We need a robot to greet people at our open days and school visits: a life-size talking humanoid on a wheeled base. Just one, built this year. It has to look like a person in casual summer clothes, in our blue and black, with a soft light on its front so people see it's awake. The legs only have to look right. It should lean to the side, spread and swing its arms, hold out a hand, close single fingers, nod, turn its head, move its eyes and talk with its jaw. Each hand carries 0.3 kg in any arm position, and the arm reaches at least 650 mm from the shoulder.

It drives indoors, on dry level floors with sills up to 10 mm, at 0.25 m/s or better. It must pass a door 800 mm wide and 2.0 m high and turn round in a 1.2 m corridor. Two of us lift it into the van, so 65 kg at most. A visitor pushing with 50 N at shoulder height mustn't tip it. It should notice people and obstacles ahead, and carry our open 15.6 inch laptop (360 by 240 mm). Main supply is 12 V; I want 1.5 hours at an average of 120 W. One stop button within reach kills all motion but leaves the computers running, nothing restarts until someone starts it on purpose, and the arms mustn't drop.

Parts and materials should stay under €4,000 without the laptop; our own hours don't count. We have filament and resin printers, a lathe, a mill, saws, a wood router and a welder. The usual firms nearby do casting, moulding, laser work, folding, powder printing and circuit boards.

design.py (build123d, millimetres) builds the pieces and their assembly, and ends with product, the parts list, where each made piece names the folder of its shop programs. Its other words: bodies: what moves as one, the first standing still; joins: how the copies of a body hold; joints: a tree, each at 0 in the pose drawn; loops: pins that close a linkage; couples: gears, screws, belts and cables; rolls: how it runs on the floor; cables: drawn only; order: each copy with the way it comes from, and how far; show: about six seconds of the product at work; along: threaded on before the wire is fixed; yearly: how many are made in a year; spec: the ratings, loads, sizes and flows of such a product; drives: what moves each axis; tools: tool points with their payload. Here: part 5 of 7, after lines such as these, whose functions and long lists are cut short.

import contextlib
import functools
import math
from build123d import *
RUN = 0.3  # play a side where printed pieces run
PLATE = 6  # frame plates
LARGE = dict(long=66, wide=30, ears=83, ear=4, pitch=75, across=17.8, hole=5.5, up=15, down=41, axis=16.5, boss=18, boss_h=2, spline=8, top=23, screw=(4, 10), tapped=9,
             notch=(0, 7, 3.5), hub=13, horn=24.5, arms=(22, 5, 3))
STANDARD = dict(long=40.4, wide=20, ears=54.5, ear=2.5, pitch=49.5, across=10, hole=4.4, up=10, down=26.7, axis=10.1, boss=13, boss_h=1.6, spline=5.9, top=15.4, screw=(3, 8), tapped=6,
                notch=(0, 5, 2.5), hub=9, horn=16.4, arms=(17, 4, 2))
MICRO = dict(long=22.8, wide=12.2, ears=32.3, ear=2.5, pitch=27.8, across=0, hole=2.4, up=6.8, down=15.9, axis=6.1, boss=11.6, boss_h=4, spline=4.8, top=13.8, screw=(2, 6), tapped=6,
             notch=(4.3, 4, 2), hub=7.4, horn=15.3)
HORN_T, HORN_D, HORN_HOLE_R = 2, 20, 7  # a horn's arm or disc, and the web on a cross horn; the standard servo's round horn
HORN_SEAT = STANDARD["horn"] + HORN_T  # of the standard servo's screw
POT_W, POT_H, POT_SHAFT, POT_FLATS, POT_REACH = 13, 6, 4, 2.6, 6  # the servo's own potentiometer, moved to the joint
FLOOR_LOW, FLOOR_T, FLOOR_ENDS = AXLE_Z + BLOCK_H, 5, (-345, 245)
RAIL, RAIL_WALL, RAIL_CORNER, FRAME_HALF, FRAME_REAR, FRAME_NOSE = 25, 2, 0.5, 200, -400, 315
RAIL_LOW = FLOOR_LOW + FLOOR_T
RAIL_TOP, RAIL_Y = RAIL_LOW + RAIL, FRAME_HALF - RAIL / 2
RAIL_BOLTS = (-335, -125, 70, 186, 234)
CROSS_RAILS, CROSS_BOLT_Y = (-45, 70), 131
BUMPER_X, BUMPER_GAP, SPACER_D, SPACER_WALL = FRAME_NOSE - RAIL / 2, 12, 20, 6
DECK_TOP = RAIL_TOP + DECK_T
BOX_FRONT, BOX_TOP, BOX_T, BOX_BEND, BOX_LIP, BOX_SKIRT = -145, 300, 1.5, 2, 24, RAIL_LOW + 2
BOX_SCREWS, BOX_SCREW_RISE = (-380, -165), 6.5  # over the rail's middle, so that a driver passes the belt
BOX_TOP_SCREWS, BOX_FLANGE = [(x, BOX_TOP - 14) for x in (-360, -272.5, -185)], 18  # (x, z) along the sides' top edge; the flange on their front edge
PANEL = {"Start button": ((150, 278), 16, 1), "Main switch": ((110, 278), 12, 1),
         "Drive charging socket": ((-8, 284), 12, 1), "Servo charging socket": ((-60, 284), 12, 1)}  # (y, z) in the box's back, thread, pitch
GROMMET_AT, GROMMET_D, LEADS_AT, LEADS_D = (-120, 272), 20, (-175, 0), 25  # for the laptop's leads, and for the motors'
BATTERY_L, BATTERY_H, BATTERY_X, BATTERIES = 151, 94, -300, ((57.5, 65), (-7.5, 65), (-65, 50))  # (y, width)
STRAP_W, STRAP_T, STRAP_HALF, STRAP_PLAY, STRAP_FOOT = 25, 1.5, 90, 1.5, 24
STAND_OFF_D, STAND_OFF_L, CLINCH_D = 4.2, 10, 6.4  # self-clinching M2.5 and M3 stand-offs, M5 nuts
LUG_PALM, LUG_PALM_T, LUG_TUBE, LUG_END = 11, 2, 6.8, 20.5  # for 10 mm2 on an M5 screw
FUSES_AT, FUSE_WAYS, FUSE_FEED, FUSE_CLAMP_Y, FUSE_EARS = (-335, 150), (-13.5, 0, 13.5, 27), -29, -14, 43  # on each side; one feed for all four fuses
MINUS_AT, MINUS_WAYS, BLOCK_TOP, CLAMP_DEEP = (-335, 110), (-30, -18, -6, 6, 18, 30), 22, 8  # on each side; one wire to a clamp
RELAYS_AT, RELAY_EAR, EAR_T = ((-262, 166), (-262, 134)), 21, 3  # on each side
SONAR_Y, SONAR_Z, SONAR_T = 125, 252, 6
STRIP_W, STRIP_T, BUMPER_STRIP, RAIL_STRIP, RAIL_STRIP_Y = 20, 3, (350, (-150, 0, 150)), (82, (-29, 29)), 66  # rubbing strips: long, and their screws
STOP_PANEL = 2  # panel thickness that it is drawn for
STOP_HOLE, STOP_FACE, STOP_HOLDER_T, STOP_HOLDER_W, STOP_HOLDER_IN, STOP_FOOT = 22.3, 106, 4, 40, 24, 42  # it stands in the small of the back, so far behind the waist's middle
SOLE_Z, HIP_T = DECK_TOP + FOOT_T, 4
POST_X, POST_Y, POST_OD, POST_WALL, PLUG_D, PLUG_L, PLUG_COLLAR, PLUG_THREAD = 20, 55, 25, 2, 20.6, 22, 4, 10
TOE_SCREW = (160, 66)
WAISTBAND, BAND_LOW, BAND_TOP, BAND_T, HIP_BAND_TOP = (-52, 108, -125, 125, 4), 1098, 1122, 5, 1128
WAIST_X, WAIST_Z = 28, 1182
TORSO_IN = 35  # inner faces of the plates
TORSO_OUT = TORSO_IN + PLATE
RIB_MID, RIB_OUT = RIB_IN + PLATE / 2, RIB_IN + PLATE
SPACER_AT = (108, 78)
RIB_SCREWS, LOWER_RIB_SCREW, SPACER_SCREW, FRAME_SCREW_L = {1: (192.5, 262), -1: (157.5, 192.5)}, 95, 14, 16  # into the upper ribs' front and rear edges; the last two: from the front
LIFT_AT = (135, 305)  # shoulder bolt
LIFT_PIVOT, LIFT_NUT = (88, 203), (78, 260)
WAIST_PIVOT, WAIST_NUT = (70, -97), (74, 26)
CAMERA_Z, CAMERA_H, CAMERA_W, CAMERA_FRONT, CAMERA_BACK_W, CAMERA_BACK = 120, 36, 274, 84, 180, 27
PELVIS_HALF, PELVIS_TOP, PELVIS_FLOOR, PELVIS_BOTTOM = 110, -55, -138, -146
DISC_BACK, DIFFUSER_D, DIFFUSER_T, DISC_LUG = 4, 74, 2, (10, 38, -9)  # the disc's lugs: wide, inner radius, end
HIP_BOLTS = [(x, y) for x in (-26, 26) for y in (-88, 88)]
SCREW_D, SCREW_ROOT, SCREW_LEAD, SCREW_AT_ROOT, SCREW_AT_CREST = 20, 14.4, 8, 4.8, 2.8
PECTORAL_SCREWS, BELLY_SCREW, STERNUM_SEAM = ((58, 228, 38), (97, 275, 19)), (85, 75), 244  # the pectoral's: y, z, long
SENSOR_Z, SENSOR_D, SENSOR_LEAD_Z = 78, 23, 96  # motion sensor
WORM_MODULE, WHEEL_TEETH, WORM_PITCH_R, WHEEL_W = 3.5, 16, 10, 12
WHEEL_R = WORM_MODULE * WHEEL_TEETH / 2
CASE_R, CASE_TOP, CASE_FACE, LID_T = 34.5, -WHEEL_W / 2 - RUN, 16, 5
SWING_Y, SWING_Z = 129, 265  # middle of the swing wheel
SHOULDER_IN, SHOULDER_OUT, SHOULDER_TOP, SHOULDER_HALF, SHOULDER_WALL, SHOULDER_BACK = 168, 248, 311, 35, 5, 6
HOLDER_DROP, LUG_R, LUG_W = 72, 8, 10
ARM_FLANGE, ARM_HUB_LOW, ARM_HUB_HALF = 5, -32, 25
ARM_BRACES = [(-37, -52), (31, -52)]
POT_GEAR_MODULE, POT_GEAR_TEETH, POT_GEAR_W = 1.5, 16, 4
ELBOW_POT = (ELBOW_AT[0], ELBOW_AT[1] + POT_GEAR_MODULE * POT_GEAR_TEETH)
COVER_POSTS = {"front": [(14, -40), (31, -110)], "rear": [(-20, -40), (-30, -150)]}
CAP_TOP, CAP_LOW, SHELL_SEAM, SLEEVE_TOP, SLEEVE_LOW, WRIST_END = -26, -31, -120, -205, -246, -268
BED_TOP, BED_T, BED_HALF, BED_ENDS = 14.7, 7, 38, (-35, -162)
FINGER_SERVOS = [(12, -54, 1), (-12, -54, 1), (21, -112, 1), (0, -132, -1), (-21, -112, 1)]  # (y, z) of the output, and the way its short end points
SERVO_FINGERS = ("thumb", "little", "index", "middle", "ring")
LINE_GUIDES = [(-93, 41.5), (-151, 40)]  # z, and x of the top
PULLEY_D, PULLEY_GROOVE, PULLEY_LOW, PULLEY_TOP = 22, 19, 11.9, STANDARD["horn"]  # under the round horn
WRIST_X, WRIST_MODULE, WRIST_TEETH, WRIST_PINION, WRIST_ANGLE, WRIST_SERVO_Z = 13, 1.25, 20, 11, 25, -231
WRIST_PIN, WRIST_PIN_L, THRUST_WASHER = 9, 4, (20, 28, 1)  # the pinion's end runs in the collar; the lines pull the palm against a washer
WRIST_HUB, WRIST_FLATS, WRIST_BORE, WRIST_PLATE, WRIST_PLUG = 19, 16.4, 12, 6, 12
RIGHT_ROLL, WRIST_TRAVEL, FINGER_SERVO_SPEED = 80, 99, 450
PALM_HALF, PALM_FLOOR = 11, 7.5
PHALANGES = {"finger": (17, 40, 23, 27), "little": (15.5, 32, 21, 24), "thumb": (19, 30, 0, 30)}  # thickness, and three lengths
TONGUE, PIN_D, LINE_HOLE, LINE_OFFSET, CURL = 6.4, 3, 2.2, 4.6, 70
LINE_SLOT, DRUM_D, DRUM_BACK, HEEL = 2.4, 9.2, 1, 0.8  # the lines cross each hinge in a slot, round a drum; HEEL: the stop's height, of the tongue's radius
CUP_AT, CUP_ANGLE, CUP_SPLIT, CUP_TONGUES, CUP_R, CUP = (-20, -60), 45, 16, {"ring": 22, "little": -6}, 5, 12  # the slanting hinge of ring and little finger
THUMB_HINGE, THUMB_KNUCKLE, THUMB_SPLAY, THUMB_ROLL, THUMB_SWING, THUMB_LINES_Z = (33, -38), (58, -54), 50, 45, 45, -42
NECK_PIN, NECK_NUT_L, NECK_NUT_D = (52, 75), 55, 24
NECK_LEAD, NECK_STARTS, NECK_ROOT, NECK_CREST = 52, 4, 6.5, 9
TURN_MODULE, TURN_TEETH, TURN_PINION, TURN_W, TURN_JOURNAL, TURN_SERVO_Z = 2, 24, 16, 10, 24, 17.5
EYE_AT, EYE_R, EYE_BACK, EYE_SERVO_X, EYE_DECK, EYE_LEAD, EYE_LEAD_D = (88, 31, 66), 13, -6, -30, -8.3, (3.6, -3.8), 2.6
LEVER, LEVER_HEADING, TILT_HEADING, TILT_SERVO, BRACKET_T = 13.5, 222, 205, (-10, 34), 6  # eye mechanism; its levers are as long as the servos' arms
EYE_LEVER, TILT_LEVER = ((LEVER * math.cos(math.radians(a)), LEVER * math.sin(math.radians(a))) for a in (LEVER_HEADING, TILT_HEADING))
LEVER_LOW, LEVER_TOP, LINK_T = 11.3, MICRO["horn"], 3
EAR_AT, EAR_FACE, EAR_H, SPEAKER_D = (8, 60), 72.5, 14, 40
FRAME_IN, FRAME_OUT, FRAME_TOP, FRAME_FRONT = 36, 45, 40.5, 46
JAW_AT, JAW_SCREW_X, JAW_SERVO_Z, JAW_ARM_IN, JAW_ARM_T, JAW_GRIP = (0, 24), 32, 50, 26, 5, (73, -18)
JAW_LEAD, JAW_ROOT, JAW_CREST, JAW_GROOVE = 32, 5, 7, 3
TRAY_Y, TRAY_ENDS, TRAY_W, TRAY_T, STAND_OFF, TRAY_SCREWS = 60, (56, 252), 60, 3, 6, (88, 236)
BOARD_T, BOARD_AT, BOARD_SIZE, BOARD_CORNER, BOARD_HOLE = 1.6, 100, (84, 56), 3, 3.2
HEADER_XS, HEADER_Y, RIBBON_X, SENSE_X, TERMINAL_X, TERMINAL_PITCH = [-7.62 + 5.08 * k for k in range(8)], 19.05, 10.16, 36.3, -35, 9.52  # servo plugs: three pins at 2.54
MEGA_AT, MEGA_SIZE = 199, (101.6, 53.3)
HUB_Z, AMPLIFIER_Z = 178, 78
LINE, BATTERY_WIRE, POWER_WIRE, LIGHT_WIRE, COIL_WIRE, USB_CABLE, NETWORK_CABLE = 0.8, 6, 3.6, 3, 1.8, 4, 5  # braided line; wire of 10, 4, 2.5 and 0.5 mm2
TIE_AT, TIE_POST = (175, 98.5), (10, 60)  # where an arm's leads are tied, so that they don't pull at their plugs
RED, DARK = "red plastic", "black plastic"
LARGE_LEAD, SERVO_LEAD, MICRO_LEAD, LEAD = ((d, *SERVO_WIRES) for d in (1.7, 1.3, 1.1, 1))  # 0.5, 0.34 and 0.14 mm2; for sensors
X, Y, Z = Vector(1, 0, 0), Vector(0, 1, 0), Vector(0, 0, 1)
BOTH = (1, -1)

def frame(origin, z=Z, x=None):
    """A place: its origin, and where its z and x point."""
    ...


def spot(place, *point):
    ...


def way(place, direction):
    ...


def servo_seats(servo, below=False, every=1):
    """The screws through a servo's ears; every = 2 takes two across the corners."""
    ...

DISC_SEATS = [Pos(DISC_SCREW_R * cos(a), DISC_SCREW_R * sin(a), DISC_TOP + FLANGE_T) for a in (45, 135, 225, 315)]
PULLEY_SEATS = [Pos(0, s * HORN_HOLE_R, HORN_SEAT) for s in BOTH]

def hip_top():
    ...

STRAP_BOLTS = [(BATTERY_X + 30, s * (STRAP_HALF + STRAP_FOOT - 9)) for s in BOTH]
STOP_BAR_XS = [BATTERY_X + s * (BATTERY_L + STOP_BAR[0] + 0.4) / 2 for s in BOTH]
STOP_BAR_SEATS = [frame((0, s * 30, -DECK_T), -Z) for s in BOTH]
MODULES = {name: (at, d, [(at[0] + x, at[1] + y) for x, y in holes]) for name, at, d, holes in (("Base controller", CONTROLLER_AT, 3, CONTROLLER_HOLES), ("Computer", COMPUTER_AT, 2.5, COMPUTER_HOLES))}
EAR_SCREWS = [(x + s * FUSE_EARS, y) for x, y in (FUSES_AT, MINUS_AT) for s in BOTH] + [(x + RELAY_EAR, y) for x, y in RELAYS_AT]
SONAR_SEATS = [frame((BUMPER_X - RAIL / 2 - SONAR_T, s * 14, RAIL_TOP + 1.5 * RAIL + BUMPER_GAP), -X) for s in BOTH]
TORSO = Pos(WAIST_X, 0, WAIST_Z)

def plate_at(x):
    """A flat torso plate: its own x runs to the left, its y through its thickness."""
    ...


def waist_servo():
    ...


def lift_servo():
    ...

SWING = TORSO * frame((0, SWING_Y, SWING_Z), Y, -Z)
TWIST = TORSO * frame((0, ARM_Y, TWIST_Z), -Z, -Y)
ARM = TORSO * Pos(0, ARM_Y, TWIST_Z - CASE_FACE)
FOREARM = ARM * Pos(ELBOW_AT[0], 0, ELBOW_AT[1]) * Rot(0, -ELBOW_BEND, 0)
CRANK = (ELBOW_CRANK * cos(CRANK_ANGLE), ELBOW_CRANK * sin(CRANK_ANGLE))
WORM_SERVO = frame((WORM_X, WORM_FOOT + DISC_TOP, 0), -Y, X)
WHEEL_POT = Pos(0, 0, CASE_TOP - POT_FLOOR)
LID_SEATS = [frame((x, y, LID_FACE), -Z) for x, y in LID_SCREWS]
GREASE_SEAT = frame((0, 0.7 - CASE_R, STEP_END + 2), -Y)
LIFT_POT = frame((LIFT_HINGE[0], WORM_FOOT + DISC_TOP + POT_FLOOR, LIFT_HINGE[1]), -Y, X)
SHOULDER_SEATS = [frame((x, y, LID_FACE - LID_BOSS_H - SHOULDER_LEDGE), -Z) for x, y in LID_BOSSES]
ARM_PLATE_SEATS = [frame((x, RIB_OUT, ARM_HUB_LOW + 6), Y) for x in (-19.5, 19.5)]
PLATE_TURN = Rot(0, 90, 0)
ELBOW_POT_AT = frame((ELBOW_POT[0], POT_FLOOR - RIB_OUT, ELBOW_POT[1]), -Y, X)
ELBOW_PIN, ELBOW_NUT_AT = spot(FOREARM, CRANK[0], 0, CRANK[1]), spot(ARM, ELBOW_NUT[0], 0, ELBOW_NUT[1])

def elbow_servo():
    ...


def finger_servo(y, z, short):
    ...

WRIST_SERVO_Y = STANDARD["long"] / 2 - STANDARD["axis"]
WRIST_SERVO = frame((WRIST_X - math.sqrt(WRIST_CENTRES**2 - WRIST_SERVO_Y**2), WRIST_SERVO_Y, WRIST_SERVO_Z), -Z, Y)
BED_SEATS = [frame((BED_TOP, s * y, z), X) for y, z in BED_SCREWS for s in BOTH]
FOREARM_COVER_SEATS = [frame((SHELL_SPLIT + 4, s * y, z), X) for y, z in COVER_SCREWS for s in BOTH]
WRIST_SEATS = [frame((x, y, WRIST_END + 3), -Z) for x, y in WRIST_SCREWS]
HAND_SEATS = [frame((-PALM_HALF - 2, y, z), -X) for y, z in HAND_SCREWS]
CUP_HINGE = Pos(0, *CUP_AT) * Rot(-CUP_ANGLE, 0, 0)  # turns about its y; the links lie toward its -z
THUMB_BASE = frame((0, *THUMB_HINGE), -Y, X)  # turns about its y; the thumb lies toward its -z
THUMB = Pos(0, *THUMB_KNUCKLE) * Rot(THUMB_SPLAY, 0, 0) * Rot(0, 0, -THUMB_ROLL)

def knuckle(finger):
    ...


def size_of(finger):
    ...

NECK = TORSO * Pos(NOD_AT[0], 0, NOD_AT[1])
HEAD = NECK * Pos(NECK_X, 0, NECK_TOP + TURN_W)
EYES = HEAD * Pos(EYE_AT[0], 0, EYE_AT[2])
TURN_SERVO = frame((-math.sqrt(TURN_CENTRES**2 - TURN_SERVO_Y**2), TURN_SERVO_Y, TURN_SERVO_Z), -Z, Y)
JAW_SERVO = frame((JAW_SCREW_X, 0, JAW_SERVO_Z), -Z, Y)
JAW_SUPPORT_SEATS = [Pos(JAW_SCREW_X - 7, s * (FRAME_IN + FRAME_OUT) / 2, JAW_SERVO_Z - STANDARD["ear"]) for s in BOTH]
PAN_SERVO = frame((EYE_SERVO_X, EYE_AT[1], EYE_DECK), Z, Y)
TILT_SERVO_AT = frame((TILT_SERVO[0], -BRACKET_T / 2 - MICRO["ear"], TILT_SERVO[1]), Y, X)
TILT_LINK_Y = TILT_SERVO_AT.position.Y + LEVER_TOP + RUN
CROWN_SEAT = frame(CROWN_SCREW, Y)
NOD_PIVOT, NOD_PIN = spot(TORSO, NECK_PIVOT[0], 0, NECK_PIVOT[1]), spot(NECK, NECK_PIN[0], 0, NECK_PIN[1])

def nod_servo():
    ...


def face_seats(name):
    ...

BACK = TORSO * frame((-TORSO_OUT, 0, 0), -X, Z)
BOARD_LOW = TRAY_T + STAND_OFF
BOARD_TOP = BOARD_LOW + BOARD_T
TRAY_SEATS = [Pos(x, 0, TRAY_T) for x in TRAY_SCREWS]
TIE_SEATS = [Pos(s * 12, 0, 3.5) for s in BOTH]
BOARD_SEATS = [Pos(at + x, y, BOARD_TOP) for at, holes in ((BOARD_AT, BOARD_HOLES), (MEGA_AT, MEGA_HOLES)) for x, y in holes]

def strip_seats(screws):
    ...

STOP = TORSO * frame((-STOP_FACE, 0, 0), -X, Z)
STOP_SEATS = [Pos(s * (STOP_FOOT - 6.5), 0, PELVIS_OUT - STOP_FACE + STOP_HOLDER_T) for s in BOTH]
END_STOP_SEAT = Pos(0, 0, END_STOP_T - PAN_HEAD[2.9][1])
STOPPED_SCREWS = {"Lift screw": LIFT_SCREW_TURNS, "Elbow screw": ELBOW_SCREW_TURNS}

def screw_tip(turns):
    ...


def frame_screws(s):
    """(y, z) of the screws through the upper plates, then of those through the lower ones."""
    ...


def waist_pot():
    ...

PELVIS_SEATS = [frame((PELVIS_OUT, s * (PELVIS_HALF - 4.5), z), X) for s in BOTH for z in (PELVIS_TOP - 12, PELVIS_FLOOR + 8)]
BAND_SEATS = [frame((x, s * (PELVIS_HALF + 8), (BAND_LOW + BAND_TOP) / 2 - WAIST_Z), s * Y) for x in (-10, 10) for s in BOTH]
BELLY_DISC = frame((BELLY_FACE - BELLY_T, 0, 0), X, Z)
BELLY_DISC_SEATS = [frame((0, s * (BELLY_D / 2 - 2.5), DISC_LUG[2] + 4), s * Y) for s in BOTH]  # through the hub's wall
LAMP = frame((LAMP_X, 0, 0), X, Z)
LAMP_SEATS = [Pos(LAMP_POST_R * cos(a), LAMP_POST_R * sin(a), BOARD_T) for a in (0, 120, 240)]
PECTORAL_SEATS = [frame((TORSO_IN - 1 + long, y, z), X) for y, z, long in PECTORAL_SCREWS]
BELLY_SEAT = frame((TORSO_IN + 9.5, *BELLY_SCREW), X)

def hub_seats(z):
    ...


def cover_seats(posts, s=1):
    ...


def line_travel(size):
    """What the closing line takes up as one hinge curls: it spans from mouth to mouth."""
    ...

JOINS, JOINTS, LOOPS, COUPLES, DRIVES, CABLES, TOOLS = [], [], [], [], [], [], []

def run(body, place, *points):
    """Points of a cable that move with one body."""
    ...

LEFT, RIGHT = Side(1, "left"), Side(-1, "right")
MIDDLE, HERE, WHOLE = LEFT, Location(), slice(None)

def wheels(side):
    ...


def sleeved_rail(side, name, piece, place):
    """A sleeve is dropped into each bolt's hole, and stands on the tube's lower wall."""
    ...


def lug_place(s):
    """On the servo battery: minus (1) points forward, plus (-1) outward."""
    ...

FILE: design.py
def base():
    mid = RAIL_LOW + RAIL / 2
    MIDDLE.put("Floor plate", Pos(0, 0, FLOOR_LOW), "base")
    tyres = wheels(LEFT) + wheels(RIGHT)
    MIDDLE.put("Floor grommet", Pos(*LEADS_AT, RAIL_LOW), "base", Z, 12)
    for side in (LEFT, RIGHT):
        sleeved_rail(side, "side", "Side rail", Pos(FRAME_REAR, RAIL_Y, mid))
    crosswise = lambda x, half, z: frame((x, -half, z), Z, Y)
    for x in CROSS_RAILS:
        sleeved_rail(MIDDLE, "cross", "Cross rail", crosswise(x, FRAME_HALF - RAIL, mid))
    with MIDDLE.aside("deck", Z, 60):
        deck = MIDDLE.put("Deck", Pos(0, 0, RAIL_TOP), "base")
        clinched = MIDDLE.screws("Clinch nut", HERE, [frame((x, y, RAIL_TOP), -Z) for x, y in STRAP_BOLTS], "base", 10)
        for _, d, holes in MODULES.values():
            clinched += [MIDDLE.put(f"Stand-off M{d}", Pos(x, y, RAIL_TOP), "base", -Z, 14) for x, y in holes]
        JOINS.extend([copy, deck, "press"] for copy in clinched)
        MIDDLE.put("Deck grommet", Pos(*LEADS_AT, DECK_TOP), "base", Z, 10)
        for x in STOP_BAR_XS:
            MIDDLE.put("Battery stop", Pos(x, 0, DECK_TOP), "base", Z, 20)
            MIDDLE.screws("Tapping screw 2.9x9.5", Pos(x, 0, DECK_TOP), STOP_BAR_SEATS, "base")
        for piece, (y, _) in zip(("Drive battery", "Drive battery", "Servo battery"), BATTERIES):
            MIDDLE.put(piece, Pos(BATTERY_X, y, DECK_TOP), "base", Z, 120)
        MIDDLE.put("Battery strap", Pos(STRAP_BOLTS[0][0], 0, DECK_TOP), "base", Z, 120)
        MIDDLE.screws("Strap screw with thread lock", HERE, [Pos(x, y, DECK_TOP + STRAP_T) for x, y in STRAP_BOLTS], "base")
        for s in BOTH:
            MIDDLE.put("Battery lug", lug_place(s), "base", Z, 15)
            MIDDLE.screws("Pan screw M5x10", lug_place(s), [Pos(0, 0, LUG_PALM_T)], "base")
        for piece, (at, d, holes) in MODULES.items():
            MIDDLE.put(piece, Pos(*at, RAIL_TOP + STAND_OFF_L), "base", Z, 40)
            MIDDLE.screws(f"Pan screw M{d}x6", HERE, [Pos(x, y, RAIL_TOP + STAND_OFF_L + BOARD_T) for x, y in holes], "base")
        for side, fuses in ((LEFT, "Drive fuse block"), (RIGHT, "Servo fuse block")):
            for piece, at in ((fuses, FUSES_AT), ("Minus block", MINUS_AT), *(("Relay", at) for at in RELAYS_AT)):
                side.put(piece, Pos(*at, DECK_TOP), "base", Z, 40)
            side.screws("Tapping screw 3.9x9.5", HERE, [Pos(x, y, DECK_TOP + EAR_T) for x, y in EAR_SCREWS], "base")
    for side in (LEFT, RIGHT):
        side.bolts(6, 40, HERE, [Pos(x, RAIL_Y, DECK_TOP) for x in RAIL_BOLTS[:3]], DECK_TOP - FLOOR_LOW, "base")
        side.bolts(6, 40, HERE, [Pos(x, RAIL_Y, RAIL_TOP) for x in RAIL_BOLTS[3:]], RAIL_TOP - FLOOR_LOW, "base")
    sleeved_rail(MIDDLE, "front", "Front rail", crosswise(BUMPER_X, FRAME_HALF, RAIL_TOP + RAIL / 2))
    for side in (LEFT, RIGHT):
        side.put("Bumper spacer", Pos(BUMPER_X, RAIL_Y, RAIL_TOP + RAIL), "base", Z, 30)
    top = RAIL_TOP + 2 * RAIL + BUMPER_GAP
    sleeved_rail(MIDDLE, "bumper", "Bumper", crosswise(BUMPER_X, FRAME_HALF, top - RAIL / 2))
    for side in (LEFT, RIGHT):
        side.bolts(6, 100, HERE, [Pos(BUMPER_X, RAIL_Y, top)], top - RAIL_LOW, "base")
        holder = side.put("Sonar holder", Pos(0, SONAR_Y, 0), "base", -X, 30)
        side.screws("Tapping screw 2.9x13", Pos(0, SONAR_Y, 0), SONAR_SEATS, "base")
        side.put("Sonar", Pos(BUMPER_X - RAIL / 2 - SONAR_T, SONAR_Y, SONAR_Z), "base", -X, 40, glue=[holder])  # hot melt
    for piece, (_, screws), y, z in (("Bumper strip", BUMPER_STRIP, 0, top), *(("Rail strip", RAIL_STRIP, s * RAIL_STRIP_Y, RAIL_TOP + RAIL) for s in BOTH)):
        place = frame((FRAME_NOSE, y, z - RAIL / 2), X)
        MIDDLE.put(piece, place, "base", X, 20)
        MIDDLE.screws("Tapping screw 2.9x9.5", place, strip_seats(screws), "base")
    with MIDDLE.aside("box", Z, 160):
        box = MIDDLE.put("Box", HERE, "base")
        for side in (LEFT, RIGHT):
            side.put("Box side *", HERE, "base", Y, 30)
            side.screws("Tapping screw 2.9x6.5", HERE, [frame((x, FRAME_HALF + BOX_T, z), Y) for x, z in BOX_TOP_SCREWS], "base")
        for piece, (at, _, _) in PANEL.items():
            MIDDLE.put(piece, frame((FRAME_REAR, *at), -X), "base", -X, 60)
            MIDDLE.put(piece + " nut", frame((FRAME_REAR, *at), -X), "base", X, 60)
        MIDDLE.put("Box grommet", frame((FRAME_REAR, *GROMMET_AT), -X), "base", -X, 10)
    for side in (LEFT, RIGHT):
        side.screws("Tapping screw 3.9x9.5", HERE, [frame((x, FRAME_HALF + BOX_T, mid + BOX_SCREW_RISE), Y) for x in BOX_SCREWS], "base", 40)
    laptop, _ = MIDDLE.unit("Laptop", "Laptop lid", Pos(FRAME_REAR + 2, 0, BOX_TOP), ("base", "base"), Z, 60)
    JOINS.append([laptop, box, "glue"])  # hook-and-loop tape
    return tyres


def legs():
    """Under the pelvis: posts, shorts, legs and foot plate."""
    with MIDDLE.aside("hips", -Z, 150):
        hip = MIDDLE.put("Hip plate", Pos(WAIST_X, 0, hip_top() - HIP_T), "base")
        for side in (LEFT, RIGHT):
            post = side.put("Leg post", Pos(POST_X, POST_Y, SOLE_Z + PLUG_COLLAR), "base", -Z, 30)
            JOINS.extend([[post, hip, "weld"], [side.put("Post plug", Pos(POST_X, POST_Y, SOLE_Z), "base", -Z, 40), post, "weld"]])
        MIDDLE.put("Pelvis floor", TORSO, "base", Z, 30)
        MIDDLE.bolts(6, 20, TORSO, [Pos(x, y, PELVIS_FLOOR) for x, y in HIP_BOLTS], PELVIS_FLOOR - PELVIS_BOTTOM + HIP_T, "base")
    MIDDLE.screws("Tapping screw 3.9x19", TORSO, [turn * s for turn in (HERE, Rot(0, 0, 180)) for s in PELVIS_SEATS], "base")
    halves = [MIDDLE.put("Hip cover", Pos(WAIST_X, 0, BAND_LOW), "base", s * X, 100, spin=-s * 90) for s in BOTH]
    MIDDLE.screws("Tapping screw 3.9x16", TORSO, BAND_SEATS, "base")
    shorts = MIDDLE.put("Shorts", HERE, "base", -Z, 1000)
    JOINS.extend([shorts, half, "press"] for half in halves)  # held by waistband and drawstring
    for side in (LEFT, RIGHT):
        side.put("Leg *", HERE, "base", -Z, 880)
    MIDDLE.put("Foot plate", Pos(0, 0, DECK_TOP), "base", -Z, 30)
    for side in (LEFT, RIGHT):
        side.screws("Post bolt with thread lock", HERE, [frame((POST_X, POST_Y, DECK_TOP), -Z)], "base", 31)
        side.screws("Tapping screw 3.9x16", HERE, [frame((*TOE_SCREW, DECK_TOP), -Z)], "base")


def screw_drive(side, name, carrier, servo, nut_at, holder, screw, nut, stroke, lead=SCREW_LEAD, starts=1):
    """A large servo in its holder, its screw, and the nut that pivots in the carrier on two posts."""
    rocker, rotor, runner = f"{name} holder", f"{name} screw", f"{name} nut"
    along = way(servo, Z)
    reach = (nut_at - servo.position).dot(along)
    phase = -360 * (reach % lead) / lead  # the screw stands so that its thread lies in the nut's
    motor = side.unit("Large servo", "Large servo disc", servo, (rocker, rotor), spin=phase)
    turning = side.put(screw, servo, rotor, along, 20, spin=phase)
    side.screws("Tapping screw 2.2x6.5", servo * Rot(0, 0, side.sign * phase), DISC_SEATS, rotor)
    held = side.put(holder, servo, rocker, -along, 50)
    side.screws("Tapping screw 3.9x16", servo, servo_seats(LARGE), rocker)
    at_nut = servo * Pos(0, 0, reach)
    running = side.put(nut, at_nut, runner, along, 112, lead=lead, at=side.world(at_nut.position))
    if screw in STOPPED_SCREWS:
        tip = servo * Pos(0, 0, screw_tip(STOPPED_SCREWS[screw]))
        side.put("End stop", tip, rotor, along, 12, spin=phase)
        side.screws("Tapping screw 2.9x19", tip, [END_STOP_SEAT], rotor)
    side.joint(rotor, rocker, servo)
    side.joint(runner, rocker, at_nut, kind="slide", limits=stroke)
    side.couple(rotor, runner, -side.sign * 360 / lead, (turning, running), starts=starts)
    side.loop(runner, carrier, at_nut, Y)
    return motor, held


def waist_drive(side):
    with side.aside("* waist drive", X, 120):
        side.joint("* waist holder", "base", TORSO * Pos(0, *WAIST_PIVOT), X)
        motor, _ = screw_drive(side, "* waist", "torso", waist_servo(), spot(TORSO, 0, *WAIST_NUT), "Servo cradle", "Waist screw", "Torso nut", (-41, 36))
    return motor


def torso_frame():
    """From the rear plates forward. The front panel and the sternum are screwed on, so that shoulder units, neck drive and nuts come out as they went in."""
    seats = lambda s: [frame((s * TORSO_OUT, y, z), s * X) for screws in frame_screws(s) for y, z in screws]
    front, rear = TORSO * plate_at(TORSO_IN + PLATE / 2), TORSO * plate_at(-TORSO_IN - PLATE / 2)
    back, fronts = TORSO * Rot(0, 0, 180), {}
    rear_waist = MIDDLE.put("Waist plate", back, "torso")
    MIDDLE.joint("waist", "base", TORSO, X, (-30, 30), moves="torso")
    rears = {}
    for side in (LEFT, RIGHT):
        low = side.put("Rear lower plate", rear, "torso", X, 20, glue=[rear_waist, *[p[0] for p in rears.values()]])
        rears[side] = low, side.put("Rear upper plate", rear, "torso", X, 20, glue=[low, *[p[1] for p in rears.values()]])
    with MIDDLE.aside("sternum", X, 150):
        LEFT.put("Upper rib", TORSO * Pos(0, RIB_MID, 0), "torso")
        neck_drive()
        RIGHT.put("Upper rib", TORSO * Pos(0, RIB_MID, 0), "torso", Y, 30)
    for side in (LEFT, RIGHT):
        side.screws(f"Tapping screw 2.9x{FRAME_SCREW_L}", TORSO, seats(-1), "torso")
        side.put("Lower rib", TORSO * Pos(0, RIB_MID, 0), "torso", X, 60, glue=[rear_waist, rears[side][0]])
        side.put("Torso spacer", TORSO * Pos(0, *SPACER_AT), "torso", X, 60, glue=[rears[side][0]])
    units = {side: shoulder_unit(side) for side in (LEFT, RIGHT)}
    master, _ = waist_drive(LEFT), waist_drive(RIGHT)
    MIDDLE.drive("waist", master, 25, 60, 7)  # both servos together; only the master is named
    with MIDDLE.aside("front panel", X, 40):
        front_waist = MIDDLE.put("Waist plate", TORSO, "torso")
        for side in (LEFT, RIGHT):
            low = side.put("Front lower plate", front, "torso", X, 20, glue=[front_waist, *[p[0] for p in fronts.values()]])
            fronts[side] = low, side.put("Front upper plate", front, "torso", X, 20, glue=[low, *[p[1] for p in fronts.values()]])
    for side in (LEFT, RIGHT):
        side.screws(f"Tapping screw 2.9x{FRAME_SCREW_L}", TORSO, seats(1), "torso")
        shoulder_bolt(side, units[side])
    return fronts, rears, front_waist

def pelvis(front_waist):
    plates = {}
    for name, turn in (("Rear", Rot(0, 0, 180)), ("Front", HERE)):
        out, bearings = way(turn, X), []
        with MIDDLE.aside(f"{name.lower()} pelvis", out, 60):
            plates[name] = MIDDLE.put(f"{name} pelvis plate", TORSO * turn, "base")
            for s in BOTH:
                MIDDLE.put("Cradle bearing", TORSO * turn * frame((0, s * WAIST_PIVOT[0], WAIST_PIVOT[1]), X), "base", -out, 20, glue=[plates[name]])
    MIDDLE.pot(TORSO * waist_pot(), plates["Front"], front_waist, ("base", "torso"), 30)
    MIDDLE.put("Belly lamp", TORSO * LAMP, "base", X, 20)
    MIDDLE.screws("Tapping screw 2.2x6.5", TORSO * LAMP, LAMP_SEATS, "base")
    with MIDDLE.aside("belly disc", X, 20):
        disc = MIDDLE.put("Belly disc", TORSO * BELLY_DISC, "base")
        MIDDLE.put("Belly diffuser", TORSO * BELLY_DISC * Pos(0, 0, DISC_BACK - DIFFUSER_T), "base", -X, 20, glue=[disc])
    MIDDLE.screws("Tapping screw 2.9x9.5", TORSO * BELLY_DISC, BELLY_DISC_SEATS, "base")


def stop_button():
    """At the height of the elbows, within reach round the waist from in front, and in plain view from behind."""
    with MIDDLE.aside("stop button", -X, 40):
        MIDDLE.put("Stop holder", STOP, "base")
        MIDDLE.unit("Stop button", "Stop button head", STOP, ("base", "base"), -X, 60)
        MIDDLE.put("Stop button nut", STOP * Pos(0, 0, STOP_PANEL - STOP_HOLDER_T), "base", X, 60)
        MIDDLE.put("Stop button contacts", STOP, "base", X, 60)
    MIDDLE.screws("Tapping screw 2.9x9.5", STOP, STOP_SEATS, "base")


def chest(fronts):
    """Each upper panel is pushed on its own pegs, and glued there to its neighbours; the breastplate then comes off as one, with four screws."""
    lows = [p[0] for p in fronts.values()]
    MIDDLE.put("Depth camera", TORSO * Pos(0, 0, CAMERA_Z), "torso", X, 60, glue=lows)  # it and the sensor: hot melt, which peels off
    MIDDLE.put("Motion sensor", TORSO * frame((TORSO_OUT, 0, SENSOR_Z), X), "torso", X, 60, glue=lows[:1])
    panels = []
    for piece in ("Collar panel", "Upper sternum", "Middle sternum", "Lower sternum"):
        panels.append(MIDDLE.put(piece, TORSO, "torso", X, 60, glue=panels[-1:]))
    for side in (LEFT, RIGHT):
        band = side.put("Lower pectoral *", TORSO, "torso", X, 60, glue=panels[-1:])
        side.put("Pectoral *", TORSO, "torso", X, 60, glue=[band, panels[2]])
    for side in (LEFT, RIGHT):
        for seat, (_, _, long) in zip(PECTORAL_SEATS, PECTORAL_SCREWS):
            side.screws(f"Tapping screw 2.9x{long}", TORSO, [seat], "torso")
        side.put("Belly cover *", TORSO, "torso", X, 60)
        side.screws("Tapping screw 2.9x9.5", TORSO, [BELLY_SEAT], "torso", 40)


def worm_box(side, name, place, fixed, moving, limits, sense):
    """Servo and worm are laid into the case, the wheel follows, and the lid shuts both in."""
    servo, lid_side, rotor = place * WORM_SERVO, way(place, -Z), f"* {name} worm"
    case = side.put(f"{name.capitalize()} case *", place, fixed)
    with side.aside(f"* {name} servo", lid_side, 60):
        motor = side.unit("Large servo", "Large servo disc", servo, (fixed, rotor))
        worm = side.put("Worm", servo, rotor, way(servo, Z), 20)
        side.screws("Tapping screw 2.2x6.5", servo, DISC_SEATS, rotor)
    side.screws("Tapping screw 3.9x16", servo, servo_seats(LARGE, below=True)[:2 if name == "swing" else 4], fixed)
    wheel = side.put("Worm wheel", place, moving, lid_side, 50, lead=round(4 * math.pi * WHEEL_R * WORM_PITCH_R / WORM_MODULE), at=side.world(place.position))
    lid = side.put(f"{name.capitalize()} lid *", place, fixed, lid_side, 30)
    side.screws("Tapping screw 2.9x16", place, LID_SEATS, fixed)
    side.screws("Tapping screw 2.9x9.5", place, [GREASE_SEAT], fixed)
    side.pot(place * WHEEL_POT, lid, wheel, (fixed, moving))
    side.joint(f"* {name}", fixed, place, sense * Z, limits, moves=moving)
    side.joint(rotor, fixed, servo)
    side.couple(rotor, f"* {name}", side.sign * sense * WHEEL_TEETH, (worm, wheel))
    side.drive(f"* {name}", motor, 6, 17, 26)
    return case, lid


def shoulder_unit(side):
    """Swing gearbox and lift drive, laid on the rear torso plate."""
    hinge = TORSO * Pos(0, *LIFT_AT)
    side.joint("* lift", "torso", hinge, X, (0, 70), moves="* shoulder")
    side.joint("* lift holder", "* shoulder", TORSO * Pos(0, *LIFT_PIVOT), X)
    with side.aside("* shoulder unit", X, 200):
        case, lid = worm_box(side, "swing", SWING, "* shoulder", "* shoulder piece", (-30, 150), -1)
        side.put("Connector", SWING * Pos(0, RIB_MID, 0), "* shoulder", path=[(-7, 0, 0), (0, -40, 0)], glue=[lid])
        with side.aside("* lift drive", path=[(6, 0, 0), (0, -40, 0)]):
            motor, _ = screw_drive(side, "* lift", "torso", lift_servo(), spot(TORSO, 0, *LIFT_NUT), "Servo cradle", "Lift screw", "Torso nut", (-0.5, 84))
        side.put("Connector", SWING * Pos(0, -RIB_MID, 0), "* shoulder", X, 30, glue=[lid])
    side.drive("* lift", motor, 12, 30, 6)
    return case


def shoulder_bolt(side, case):
    side.screws("Bolt M8x90", TORSO, [frame((TORSO_OUT, *LIFT_AT), X)], "torso")
    nuts = side.screws("Shoulder nut with thread lock", TORSO, [frame((-TORSO_OUT, *LIFT_AT), -X)], "torso")
    cap = side.put("Lift pot cap", TORSO * frame((-TORSO_OUT, *LIFT_AT), -X), "torso", -X, 20, glue=nuts)
    holder = side.put("Lift pot holder *", SWING, "* shoulder", -X, 60)
    side.screws("Tapping screw 3.9x19", SWING * WORM_SERVO * Pos(0, 0, -3), servo_seats(LARGE, below=True)[2:], "* shoulder")
    side.pot(SWING * LIFT_POT * Rot(0, 0, 90), holder, cap, ("* shoulder", "torso"))


def arm(side, roll):
    """From the twist gearbox down; then it is pushed on the swing hub."""
    upper = "* upper arm"
    with side.aside("* arm", Y, 200):
        worm_box(side, "twist", TWIST, "* shoulder piece", upper, (-50, 90), -1)
        side.put("Shoulder *", TORSO * Pos(0, SWING_Y, SWING_Z), "* shoulder piece", Z, 40)
        side.screws("Tapping screw 2.9x16", TWIST, SHOULDER_SEATS, "* shoulder piece")
        side.put("Arm hub", ARM, upper, -Z, 40)
        side.screws("Tapping screw 2.9x22", TWIST, hub_seats(CASE_FACE - ARM_HUB_LOW), upper)
        side.joint("* elbow", upper, FOREARM, -Y, (-15, 75), moves="* forearm")
        side.joint("* elbow holder", "* forearm", Pos(ELBOW_PIN), Y)
        with side.aside("* inner plate and drive", -Z, 40):  # from below, as the screw's tip stands in the hub's bore
            inner = side.put("Inner arm plate *", ARM * Pos(0, -RIB_MID, 0) * PLATE_TURN, upper)
            pot = side.unit("Potentiometer", "Potentiometer shaft", ARM * ELBOW_POT_AT, (upper, "* elbow pot"), Y, 12)
            JOINS.append([pot[0], inner, "glue"])  # hot melt, which peels off
            pinion = side.put("Pot pinion", ARM * ELBOW_POT_AT, "* elbow pot", -Y, 12, glue=pot[1:])
            braces = [side.put("Arm brace", ARM * Pos(x, 0, z), upper, Y, 40) for x, z in ARM_BRACES]
            with side.aside("* elbow drive", Y, 100):
                motor, _ = screw_drive(side, "* elbow", upper, elbow_servo(), ELBOW_NUT_AT, "Elbow holder", "Elbow screw", "Elbow nut", (-49, 11))
        side.drive("* elbow", motor, 4, 10, 12)
        side.screws("Tapping screw 3.9x19", ARM * Rot(0, 0, 180), ARM_PLATE_SEATS, upper)
        side.put("Outer arm plate", ARM * Pos(0, RIB_MID, 0) * PLATE_TURN, upper, Y, 40)
        side.screws("Tapping screw 3.9x19", ARM, ARM_PLATE_SEATS, upper)
        gear = forearm(side, roll)
        side.joint("* elbow pot", upper, ARM * ELBOW_POT_AT)
        side.couple("* elbow pot", "* elbow", -1, (pinion, gear))
        for s in BOTH:
            hand = "left" if s * side.sign > 0 else "right"
            for cover_name in ("front", "rear"):
                side.put(f"{cover_name.capitalize()} arm cover {hand}", ARM, upper, s * Y, 40)
                side.screws("Tapping screw 2.9x9.5", ARM, cover_seats(COVER_POSTS[cover_name], s), upper, 30)
        side.put("Biceps cover", ARM, upper, X, 60, glue=braces[1:])  # it comes out with its brace
    side.screws("Tapping screw 2.9x22", SWING, hub_seats(SHOULDER_IN + SHOULDER_BACK - SWING_Y), "* shoulder piece")


def digit(side, name, parent, first, size, pieces, fork, pins_from=Y):
    """The bones of one finger, each pinned into the fork before it."""
    place, bones = first, []
    thick, *lengths = PHALANGES[size]
    for k, (piece, length) in enumerate(zip(pieces, [n for n in lengths if n])):
        body = f"* {name}" + (f" {k + 1}" if k else "")
        bone = side.put(piece, place, body, way(place, -Z), 25)
        pin = side.put(f"{size.capitalize()} pin", place * frame((0, 0, 0), Y), parent, way(place, pins_from), thick + 1)
        JOINS.append([pin, fork, "glue"])
        side.joint(body, parent, place, -Y, (0, CURL))
        bones.append((body, place))
        parent, fork, place = body, bone, place * Pos(0, 0, -length)
    return bones


def hand(side, place):
    palm = side.put("Palm *", place, "* hand")
    bones, links = {}, {}
    for name in ("middle", "index"):
        bones[name] = digit(side, name, "* hand", place * knuckle(name), "finger", ("Finger base", "Finger middle", "Finger tip"), palm, Y if name == "index" else -Y)
    for name, pieces in (("ring", ("Finger base", "Finger middle", "Finger tip")), ("little", ("Little finger base", "Little finger middle", "Little finger tip"))):
        side.joint(f"* {name} link", "* hand", place * CUP_HINGE, -Y, (0, CUP))
        with side.aside(f"* {name} finger", way(place, X), 30):
            links[name] = side.put(f"{name.capitalize()} link *", place, f"* {name} link")
            bones[name] = digit(side, name, f"* {name} link", place * knuckle(name), size_of(name), pieces, links[name], -Y)
    JOINS.append([side.put("Palm pin", place * CUP_HINGE * frame((0, 5.5, 0), -Y), "* hand", way(place * CUP_HINGE, -Y), 70), palm, "glue"])
    side.joint("* thumb link", "* hand", place * THUMB_BASE, -Y, (0, THUMB_SWING))
    with side.aside("* thumb", way(place, Y), 30):
        links["thumb"] = side.put("Thumb link *", place, "* thumb link")
        bones["thumb"] = digit(side, "thumb", "* thumb link", place * THUMB, "thumb", ("Thumb base", "Thumb tip"), links["thumb"])
    JOINS.append([side.put("Thumb link pin", place * THUMB_BASE * frame((0, 0, 0), Y), "* hand", way(place * THUMB_BASE, Y), 50), palm, "glue"])
    side.put("Hand cover *", place, "* hand", way(place, -X), 20)
    side.screws("Tapping screw 2.9x9.5", place, HAND_SEATS, "* hand")
    return palm, bones, links


def horn(side, pieces, servo, body, size=STANDARD, spin=0, travel=16):
    """One of a servo's own horns on its spline, the pinion or screw that sits on it, and the screw that holds both."""
    placed = [side.put(piece, servo * Rot(0, 0, spin), body, way(servo, Z), 10) for piece in pieces]
    side.screws("Pan screw M{}x{}".format(*size["screw"]), servo, [Pos(0, 0, size["horn"] + HORN_T * (size is not MICRO))], body, travel)
    return placed[-1]


def forearm(side, roll):
    body, out, down = "* forearm", way(FOREARM, X), way(FOREARM, -Z)
    wrist = FOREARM * Pos(WRIST_X, 0, WRIST_END) * Rot(0, 0, -roll)
    drives = []
    with side.aside("* forearm", down, 60):
        cap = side.put("Forearm cap", FOREARM, body)
        upper = side.put("Upper forearm shell", FOREARM, body, down, 20, glue=[cap])
        lower = side.put("Lower forearm shell", FOREARM, body, out, 50, glue=[upper])
        side.put("Servo bed", FOREARM, body, out, 60)
        side.screws("Tapping screw 2.9x16", FOREARM, BED_SEATS, body)
        for name, at in zip(SERVO_FINGERS, FINGER_SERVOS):
            servo = FOREARM * finger_servo(*at)
            motor = side.unit("Finger servo", "Finger servo output", servo, (body, f"* {name} pulley"), out, 60)
            side.screws("Tapping screw 2.9x9.5", servo, servo_seats(STANDARD, every=2), body, 30)
            drives.append((name, servo, motor))
        for name, servo, motor in drives:
            with side.aside(f"* {name} pulley", out, 12):
                side.put("Round horn", servo, f"* {name} pulley")
                side.put("Line pulley", servo, f"* {name} pulley", -out, 10)
                side.screws("Tapping screw 2.2x6.5", servo, PULLEY_SEATS, f"* {name} pulley")
            side.screws("Pan screw M3x8", servo, [Pos(0, 0, HORN_SEAT)], f"* {name} pulley")
        side.joint("* wrist", body, wrist, -Z, (-roll, WRIST_TRAVEL - roll), moves="* hand")
        with side.aside("* wrist", down, 40):
            sleeve = side.put("Wrist sleeve", FOREARM, body)
            servo, spin = FOREARM * WRIST_SERVO, wrist_pinion_spin(roll)
            motor = side.unit("Wrist servo", "Wrist servo output", servo, (body, "* wrist pinion"), down, 50, side.sign * spin)
            side.screws("Tapping screw 2.9x9.5", servo, servo_seats(STANDARD, every=2), body, 25)
            pinion = horn(side, ("Cross horn", "Wrist pinion"), servo, "* wrist pinion", spin=spin, travel=28)
            gear = side.put("Wrist gear", wrist, "* hand", down, 20)
            side.put("Wrist collar", FOREARM, body, down, 40)
            side.screws("Tapping screw 2.9x32", FOREARM, WRIST_SEATS, body)
        JOINS.append([sleeve, lower, "glue"])
        side.put("Thrust washer", wrist * Pos(0, 0, -THRUST_WASHER[2]), "* hand", down, 15)
        with side.aside("* hand", down, 30):
            palm, bones, links = hand(side, wrist)
        JOINS.append([palm, gear, "glue"])
        side.put("Upper forearm cover", FOREARM, body, out, 50)
        side.put("Lower forearm cover", FOREARM, body, out, 50)
        side.screws("Tapping screw 2.9x13", FOREARM, FOREARM_COVER_SEATS, body, 35)
    tendons(side, wrist, dict(zip(SERVO_FINGERS, FINGER_SERVOS)), bones)
    side.joint("* wrist pinion", body, servo)
    side.couple("* wrist pinion", "* wrist", -WRIST_TEETH / WRIST_PINION, (pinion, gear))
    side.drive("* wrist", motor, 0.47, 1.35, 140)  # on the 6 V rail
    for name, servo, motor in drives:
        side.joint(f"* {name} pulley", body, servo)
        swing = THUMB_SWING if name == "thumb" else CUP * (name in links)
        travel = len(bones[name]) * line_travel(size_of(name)) + LINE_OFFSET * math.radians(swing)
        ratio = round(2 * travel / (PULLEY_GROOVE + LINE) / math.radians(CURL), 2)
        side.couple(f"* {name} pulley", f"* {name}", ratio)
        for part, _ in bones[name][1:]:  # the hinges share the line's travel as the grasp lets them; taken as equal
            side.couple(part, f"* {name}", 1)
        if name in links:
            side.couple(f"* {name} link", f"* {name}", swing / CURL)
        side.drive(f"* {name}", motor, 0.45, 1.37, round(FINGER_SERVO_SPEED / ratio, -1))
    elbow_gear = side.put("Elbow gear", FOREARM * frame((0, -RIB_OUT - RUN - (POT_GEAR_W + 0.5) * (side is RIGHT), 0), -side.sign * Y, X), body, -Y, 15, glue=[cap])
    grip = 2 * RIB_OUT + RUN + POT_GEAR_W + 0.5
    side.bolts(8, 70, FOREARM, [frame((0, RIB_OUT, 0), Y)], grip, body)
    side.bolts(8, 35, FOREARM, [frame((CRANK[0], LUG_W / 2 + RUN + 5, CRANK[1]), Y)], LUG_W + 2 * RUN + 10, body)
    TOOLS.append({"on": palm, "at": side.world(spot(wrist, PALM_HALF, 5, -75)), "payload_kg": 0.3})
    return elbow_gear


def wrist_pinion_spin(roll):
    """Turns the pinion into mesh with the wrist gear, as the hand stands."""
    centre = spot(WRIST_SERVO.inverse(), WRIST_X, 0, 0)
    to_gear = math.degrees(math.atan2(centre.Y, centre.X))
    to_pinion = math.degrees(math.atan2(WRIST_SERVO_Y, WRIST_SERVO.position.X - WRIST_X))
    return to_gear + 180 / WRIST_PINION - (to_pinion + roll) * WRIST_TEETH / WRIST_PINION


def neck_drive():
    MIDDLE.joint("nod", "torso", NECK, Y, (-15, 15), moves="neck")
    MIDDLE.joint("nod holder", "torso", Pos(NOD_PIVOT), Y)
    with MIDDLE.aside("neck drive", -Y, 60):
        motor, _ = screw_drive(MIDDLE, "nod", "neck", nod_servo(), NOD_PIN, "Servo cradle", "Neck screw", "Neck nut", (-11.2, 9), NECK_LEAD, NECK_STARTS)
    MIDDLE.drive("nod", motor, 3, 8, 85)


def eyes():
    """The eye mechanism; its bracket goes on the pad behind the brow. Its pins, like the jaw's, are lengths of filament as in the hands."""
    tilt = "eye frame"
    with MIDDLE.aside("eye mechanism", -X, 60):
        cradle = MIDDLE.put("Eye frame", EYES, tilt)
        servo = EYES * TILT_SERVO_AT
        ends = [EYES * frame((x + TILT_LEVER[0], TILT_LINK_Y, z + TILT_LEVER[1]), Y, (-TILT_SERVO[0], 0, -TILT_SERVO[1])) for x, z in (TILT_SERVO, (0, 0))]
        with MIDDLE.aside("nose bracket", X, 60):
            bracket = MIDDLE.put("Nose bracket", EYES, "head")
            motor = MIDDLE.unit("Micro servo", "Micro servo output", servo, ("head", "tilt lever"), -Y, 30, -TILT_HEADING)
            MIDDLE.screws("Tapping screw 2.2x6.5", servo, servo_seats(MICRO, below=True), "head", 20)
            horn(MIDDLE, ["Arm horn"], servo, "tilt lever", MICRO, -TILT_HEADING, 10)
        MIDDLE.put("Little pin", EYES * frame((0, 0, 0), Y), tilt, path=[(0, -18.5, 0), (20, 0, 0)], glue=[cradle])
        MIDDLE.put("Tilt link", ends[0], "tilt link", Y, 8)
        for end, body in zip(ends, ("tilt lever", tilt)):
            MIDDLE.screws("Tapping screw 2.2x9.5", end, [Pos(0, 0, LINK_T + 0.2)], body, 11)
        MIDDLE.joint("eye tilt", "head", EYES, Y, (-25, 25), moves=tilt)
        MIDDLE.joint("tilt lever", "head", servo)
        MIDDLE.joint("tilt link", "tilt lever", ends[0])
        MIDDLE.loop("tilt link", tilt, ends[1], Z)
        MIDDLE.drive("eye tilt", motor, 0.05, 0.15, 500)
        for side in (LEFT, RIGHT):
            eye, servo = EYES * Pos(0, EYE_AT[1], 0), EYES * PAN_SERVO
            with side.aside("* eye", X, 25):
                ball = side.put("Eyeball *", eye, "* eye")
                side.put("Eye camera", eye * frame((0, 0, 0), X), "* eye", X, 12, glue=[ball])
            side.put("Thumb pin", eye, "* eye", -Z, 26, glue=[ball])
            motor = side.unit("Micro servo", "Micro servo output", servo, (tilt, "* pan lever"), spin=side.sign * (LEVER_HEADING - 90), path=[(0, 0, 17), (-30, 0, 0)])
            side.screws("Tapping screw 2.2x6.5", servo, servo_seats(MICRO), tilt, 20)
            horn(side, ["Arm horn"], servo, "* pan lever", MICRO, LEVER_HEADING - 90, 10)
            ends = [eye * Pos(x + EYE_LEVER[0], EYE_LEVER[1], EYE_DECK + LEVER_TOP + RUN) for x in (EYE_SERVO_X, 0)]
            side.put("Pan link", ends[0], "* pan link", Z, 15)
            for end, body in zip(ends, ("* pan lever", "* eye")):
                side.screws("Tapping screw 2.2x9.5", end, [Pos(0, 0, LINK_T + 0.2)], body)
            side.joint("* eye pan", tilt, eye, side.sign * Z, (-20, 20), moves="* eye")
            side.joint("* pan lever", tilt, servo)
            side.joint("* pan link", "* pan lever", ends[0])
            side.loop("* pan link", "* eye", ends[1], Z)
            side.drive("* eye pan", motor, 0.05, 0.15, 500)
    return bracket


def head():
    neck = MIDDLE.put("Neck", NECK, "neck", Z, 60)
    MIDDLE.bolts(8, 65, NECK, [frame((0, RIB_OUT, 0), Y)], 2 * RIB_OUT, "torso")
    MIDDLE.bolts(5, 30, NECK, [frame((NECK_PIN[0], 9 + RUN, NECK_PIN[1]), Y)], 18 + 2 * RUN, "neck")
    MIDDLE.joint("head turn", "neck", HEAD, Z, (-60, 60), moves="head")
    with MIDDLE.aside("head", Z, 40):
        base = MIDDLE.put("Head frame", HEAD, "head")
        servo, centre = HEAD * TURN_SERVO, spot(TURN_SERVO.inverse(), 0, 0, 0)
        spin = math.degrees(math.atan2(centre.Y, centre.X)) + 180 / TURN_PINION
        motor = MIDDLE.unit("Large servo", "Large servo spline", servo, ("head", "head pinion"), Z, 40, spin)
        MIDDLE.screws("Tapping screw 3.9x16", servo, servo_seats(LARGE, below=True), "head", 60)
        pinion = horn(MIDDLE, ("Large cross horn", "Head pinion"), servo, "head pinion", LARGE, spin)
        gear = MIDDLE.put("Neck gear", HEAD, "neck", -Z, 30)
        MIDDLE.put("Neck ring", HEAD, "neck", Z, 15, glue=[gear])
        MIDDLE.joint("head pinion", "head", servo)
        MIDDLE.couple("head pinion", "head turn", -TURN_TEETH / TURN_PINION, (pinion, gear))
        MIDDLE.drive("head turn", motor, 1.1, 3.2, 280)

        servo, reach = HEAD * JAW_SERVO, JAW_SERVO_Z - JAW_AT[1]
        at_nut, hinge = servo * Pos(0, 0, reach), HEAD * Pos(JAW_AT[0], 0, JAW_AT[1])
        spin = -360 * reach / JAW_LEAD
        with MIDDLE.aside("jaw drive", Z, 90):
            MIDDLE.put("Jaw support", HEAD, "head")
            motor = MIDDLE.unit("Finger servo", "Finger servo output", servo, ("head", "jaw screw"), Z, 30, spin)
            MIDDLE.screws("Tapping screw 2.9x9.5", servo, servo_seats(STANDARD, True, 2), "head", 40)
            screw = horn(MIDDLE, ("Cross horn", "Jaw screw"), servo, "jaw screw", spin=spin, travel=32)
            nut = MIDDLE.put("Jaw nut", at_nut, "jaw nut", -Z, 24, lead=JAW_LEAD, at=MIDDLE.world(at_nut.position))
            arms = [side.put("Jaw hinge", HEAD * Pos(0, JAW_ARM_IN + JAW_ARM_T / 2, 0), "jaw", Y, 16) for side in (LEFT, RIGHT)]
        MIDDLE.screws("Tapping screw 2.9x16", HEAD, JAW_SUPPORT_SEATS, "head")
        for side in (LEFT, RIGHT):
            side.put("Thumb pin", hinge * frame((0, FRAME_OUT - 9.5, 0), Y), "head", Y, 22, glue=[base])
        MIDDLE.put("Jaw", HEAD, "jaw", X, 60, glue=arms)
        MIDDLE.joint("jaw", "head", hinge, Y, (0, 15))
        MIDDLE.joint("jaw screw", "head", servo)
        MIDDLE.joint("jaw nut", "head", at_nut, kind="slide", limits=(-0.3, 9))  # its posts run in the frame's grooves, and in the jaw's slots
        MIDDLE.couple("jaw screw", "jaw nut", -360 / JAW_LEAD, (screw, nut), starts=NECK_STARTS)
        LOOPS.append({"between": ["jaw", "jaw nut"], "type": "slot", "at": MIDDLE.world(at_nut.position + Y * (JAW_ARM_IN + JAW_ARM_T / 2)), "axis": MIDDLE.world(Y), "along": MIDDLE.world(X)})
        MIDDLE.drive("jaw", motor, 0.9, 2.8, 70)

        MIDDLE.put("Upper mouth", HEAD, "head", X, 100)
        with MIDDLE.aside("face", X, 100):
            mask = MIDDLE.put("Eye mask", HEAD, "head")
            JOINS.append([eyes(), mask, "glue"])
        MIDDLE.screws("Tapping screw 2.9x25", HEAD, face_seats("mouth") + face_seats("mask"), "head")
        rears, tops = [], []
        for side in (LEFT, RIGHT):
            rears.append(side.put("Rear skull *", HEAD, "head", Y, 60, glue=[mask, *rears]))
            at = HEAD * frame((EAR_AT[0], EAR_FACE, EAR_AT[1]), Y, Z)
            ear = side.put("Ear", at, "head", Y, 20, glue=rears[-1:])
            side.put("Speaker", at, "head", Y, 30, glue=[ear])
        with MIDDLE.aside("crown", Z, 40):  # it comes off with two screws, and lays the head's servos open
            for side in (LEFT, RIGHT):
                tops.append(side.put("Top skull *", HEAD, "head", Y if tops else None, 20, glue=tops[:]))
        for side in (LEFT, RIGHT):
            side.screws("Tapping screw 2.9x9.5", HEAD, [CROWN_SEAT], "head")
        MIDDLE.put("Wig", HEAD, "head", Z, 100, glue=tops[:1])  # on double-sided tape
    JOINS.append([gear, neck, "glue"])


def back_boards(rears):
    for s in BOTH:
        place = BACK * Pos(0, s * TRAY_Y, 0)
        MIDDLE.put("Board tray", place, "torso", -X, 20)
        MIDDLE.screws("Tapping screw 2.9x9.5", place, TRAY_SEATS, "torso")
        MIDDLE.put("Servo board", place * Pos(BOARD_AT, 0, BOARD_LOW), "torso", -X, 20)
        MIDDLE.put("Microcontroller", place * Pos(MEGA_AT, 0, BOARD_LOW), "torso", -X, 20)
        MIDDLE.screws("Tapping screw 2.9x9.5", place, BOARD_SEATS, "torso")
        post = BACK * Pos(TIE_AT[0], s * TIE_AT[1], 0)
        MIDDLE.put("Lead post", post, "torso", -X, 20)
        MIDDLE.screws("Tapping screw 2.9x9.5", post, TIE_SEATS, "torso")
        MIDDLE.cable(1.2, DARK, run("torso", post, *[(0, s * y, z) for y, z in ((-1, 49), (5, 49.3), (7.5, 55), (5, 61.2), (-3, 61.6), (-12, 61.6), (-17, 55), (-12, 48.6), (-3, 48.8))]))  # its tie
    MIDDLE.put("USB hub", BACK * Pos(HUB_Z, 0, 0), "torso", -X, 20, glue=[plates[1] for plates in rears.values()])  # both on foam tape
    MIDDLE.put("Amplifier", BACK * Pos(AMPLIFIER_Z, 0, 0), "torso", -X, 20, glue=[plates[0] for plates in rears.values()])


def tail(body, place, servo, beside=0):
    """Where a servo's lead leaves its case."""
    return run(body, place, *[(servo["axis"] + out, beside, 4 - servo["down"]) for out in (0, 3)])


def header(k, row, s=1):
    """The last stretch to the k-th plug of a servo board's outer (1) or inner (-1) row: 0 to 3 take standard servos, 4 micro servos, the rest large ones."""
    x, y = BOARD_AT + HEADER_XS[k], s * (TRAY_Y + row * HEADER_Y)
    return run("torso", BACK, (x + 9, y + s * row * 3, 46 - 1.8 * k), (x, y, 24), (x, y, BOARD_TOP))


def tendons(side, wrist, pulleys, bones):
    """Two lines a finger: the one on the palm's side closes it, the other opens it."""
    groove, r = (PULLEY_LOW + PULLEY_TOP) / 2 + BED_TOP, PULLEY_GROOVE / 2 + LINE / 2 + 0.1
    (z1, top1), (z2, top2) = LINE_GUIDES
    for lane, name in enumerate(("little", "ring", "middle", "index", "thumb")):
        y, z, _ = pulleys[name]
        for s in BOTH:
            y0, y1 = y + s * r, 1.7 * (lane - 2)
            points = run(f"* {name} pulley", FOREARM, (groove, y0, z), (groove, y0, z - 7))
            if z > z1:
                points += run("* forearm", FOREARM, *[(top - 3.5, y / 2.4 + s * 1.5, guide + dz) for guide, top in LINE_GUIDES for dz in (3, -3)])
            else:
                points += run("* forearm", FOREARM, *[(BED_TOP + 14, min(max(y0, -20.5 + s * 0.6), 20.5 + s * 0.6) if y else y0, z2 + dz) for dz in (3, -3)])
            points += run("* forearm", FOREARM, (WRIST_X + 3 + s, y1, WRIST_SERVO_Z + 8), (WRIST_X + 1 + s, y1, WRIST_SERVO_Z - 4))
            points += run("* hand", wrist, (s, y1, 10), (s, y1, -WRIST_PLUG - 4))
            first = bones[name][0][1]
            if name == "thumb":
                points += run("* hand", wrist, (s * LINE_OFFSET, 11, THUMB_LINES_Z + 6), (s * LINE_OFFSET, 20, THUMB_LINES_Z))
                points += run("* thumb link", wrist, (s * LINE_OFFSET, THUMB_HINGE[0] + 1, THUMB_LINES_Z)) + run("* thumb link", first, (s * LINE_OFFSET, 0, 17), (s * LINE_OFFSET, 0, 10))
            elif name in CUP_TONGUES:
                points += run("* hand", wrist, (2.5 * s, -7, -29), (3.5 * s, -15, -36.5), (4.3 * s, -25, -36.5)) if name == "little" else []
                points += run("* hand", first, (s * LINE_OFFSET, 0, 44), (s * LINE_OFFSET, 0, 37)) + run(f"* {name} link", first, (s * LINE_OFFSET, 0, 22), (s * LINE_OFFSET, 0, 10))
            else:
                points += run("* hand", first, (s * LINE_OFFSET, 0, 24), (s * LINE_OFFSET, 0, 10))
            for k, (body, place) in enumerate(bones[name]):
                if s < 0:  # over the drum
                    points += run(bones[name][k - 1][0], place, (-LINE_OFFSET, 0, 9)) if k else []
                    points += run(body, place, (-DRUM_BACK - (DRUM_D + LINE) / 2 - 0.1, 0, 0))
                points += run(body, place, (s * LINE_OFFSET, 0, -9.5))
            side.cable(LINE, "yellow fabric", points + run(body, place, (s * LINE_OFFSET, 0, 9 - PHALANGES[size_of(name)][3])))

def arm_leads(side):
    trunk = (run("* forearm", FOREARM, (-14, 0, -40), (-9, 0, -30), (-17, 0, -20), (-34, 3, -15))
             + run("* upper arm", ARM, (-80, 26, -185), (-104, 44, -100), (-94, 48, -15)) + run("* shoulder piece", TORSO, (-62, 246, 262), (-66, 200, 296))
             + run("* shoulder", TORSO, (-108, 142, 300)) + run("torso", TORSO, (-112, 100, 262), (-96, 88, 175)))
    leads = []
    for y, z, short in FINGER_SERVOS:
        start = z + short * STANDARD["axis"]
        behind = ([(-8.5, y * 0.5, start + 9)] if z > -100 else [(-13.2, y * 0.8, start + 10), (-16.2, y * 0.4, -76), (-16.2, y * 0.35, -50)] if y
                  else [(-10, -4, start - 10), (-14, -10, start - 8), (-16, -9, start + 6), (-16.5, -3, -76), (-16.5, -2, -50)])
        leads.append((tail("* forearm", FOREARM * finger_servo(y, z, short), STANDARD) + run("* forearm", FOREARM, *behind), 1))
    leads.append((tail("* forearm", FOREARM * WRIST_SERVO, STANDARD) + run("* forearm", FOREARM, (3, 28, -195), (2, 19, -186), (-9, 12, -175), (-16, 5, -150), (-17, 3, -70), (-16.5, 2, -50)), 1))
    plugs = [*(header(k, 1) for k in range(4)), header(0, -1), header(1, -1)]
    side.harness(3, trunk, [(SERVO_LEAD, start, slice(at, None), plug) for (start, at), plug in zip(leads, plugs)])
    lift = ((-3, 124, 187), (-24, 146, 184), (-50, 148, 182), (-92, 140, 190), (-108, 140, 220), (-110, 148, 275))
    leads = [(tail("* elbow holder", elbow_servo(), LARGE, 1.5) + run("* elbow holder", ARM, (47, 6, -181), (39, 13, -196), (10, 13, -196)) + run("* upper arm", ARM, (-40, 13, -196)), 4),
             (tail("* shoulder piece", TWIST * WORM_SERVO, LARGE, 1.5) + run("* shoulder piece", TORSO, (-96.5, 148, 221.5), (-106, 149, 200), (-122, 162, 178), (-139, 167, 198), (-134, 164, 248), (-116, 158, 288)), 9),  # a loop for swing and lift together
             (tail("* shoulder", SWING * WORM_SERVO, LARGE, 1.5) + run("* shoulder", TORSO, (-96, 130, 201), (-108, 133, 204), (-107, 137, 225), (-105, 149, 280)), 9),
             (tail("* lift holder", lift_servo(), LARGE, 1.5) + run("* shoulder", TORSO, *lift), 9)]
    plugs = [header(5, 1), header(6, 1), header(7, 1), header(7, -1)]
    side.harness(3.8, trunk, [(LARGE_LEAD, start, slice(at, None), plug) for (start, at), plug in zip(leads, plugs)], 4, 5)

    # each potentiometer is wired back into its servo
    pot = lambda body, place: run(body, place, (0, 0, -POT_H), (0, 0, -POT_H - 3))
    side.lead(LEAD, pot("* shoulder", SWING * WHEEL_POT) + run("* shoulder", TORSO, (-6, 106, 270), (-22, 106, 275), (-42, 112, 273), (-74, 109, 248), (-88, 110, 212), (-91, 120, 202))
               + tail("* shoulder", SWING * WORM_SERVO, LARGE, -1.5)[::-1])
    side.lead(LEAD, pot("* shoulder piece", TWIST * WHEEL_POT) + run("* shoulder piece", TORSO, (-4, 220, 251), (-18, 246, 253), (-40, 251, 249), (-80, 205, 243), (-90, 160, 242), (-91, 151, 232))
               + tail("* shoulder piece", TWIST * WORM_SERVO, LARGE, -1.5)[::-1])
    side.lead(LEAD, pot("* shoulder", SWING * LIFT_POT) + run("* shoulder", TORSO, (-92, 136, 292), *[(x, y + 1, z - 2.5) for x, y, z in lift[-2::-1]])
               + tail("* lift holder", lift_servo(), LARGE, -1.5)[::-1])
    side.lead(LEAD, run("* upper arm", ARM, (ELBOW_POT[0] + POT_W / 2, -18.4, ELBOW_POT[1] - 3), (-6, -18.4, -192)) + run("* elbow holder", ARM, (10, -15, -197), (39, -13, -196), (47, -6, -181))
               + tail("* elbow holder", elbow_servo(), LARGE, -1.5)[::-1])
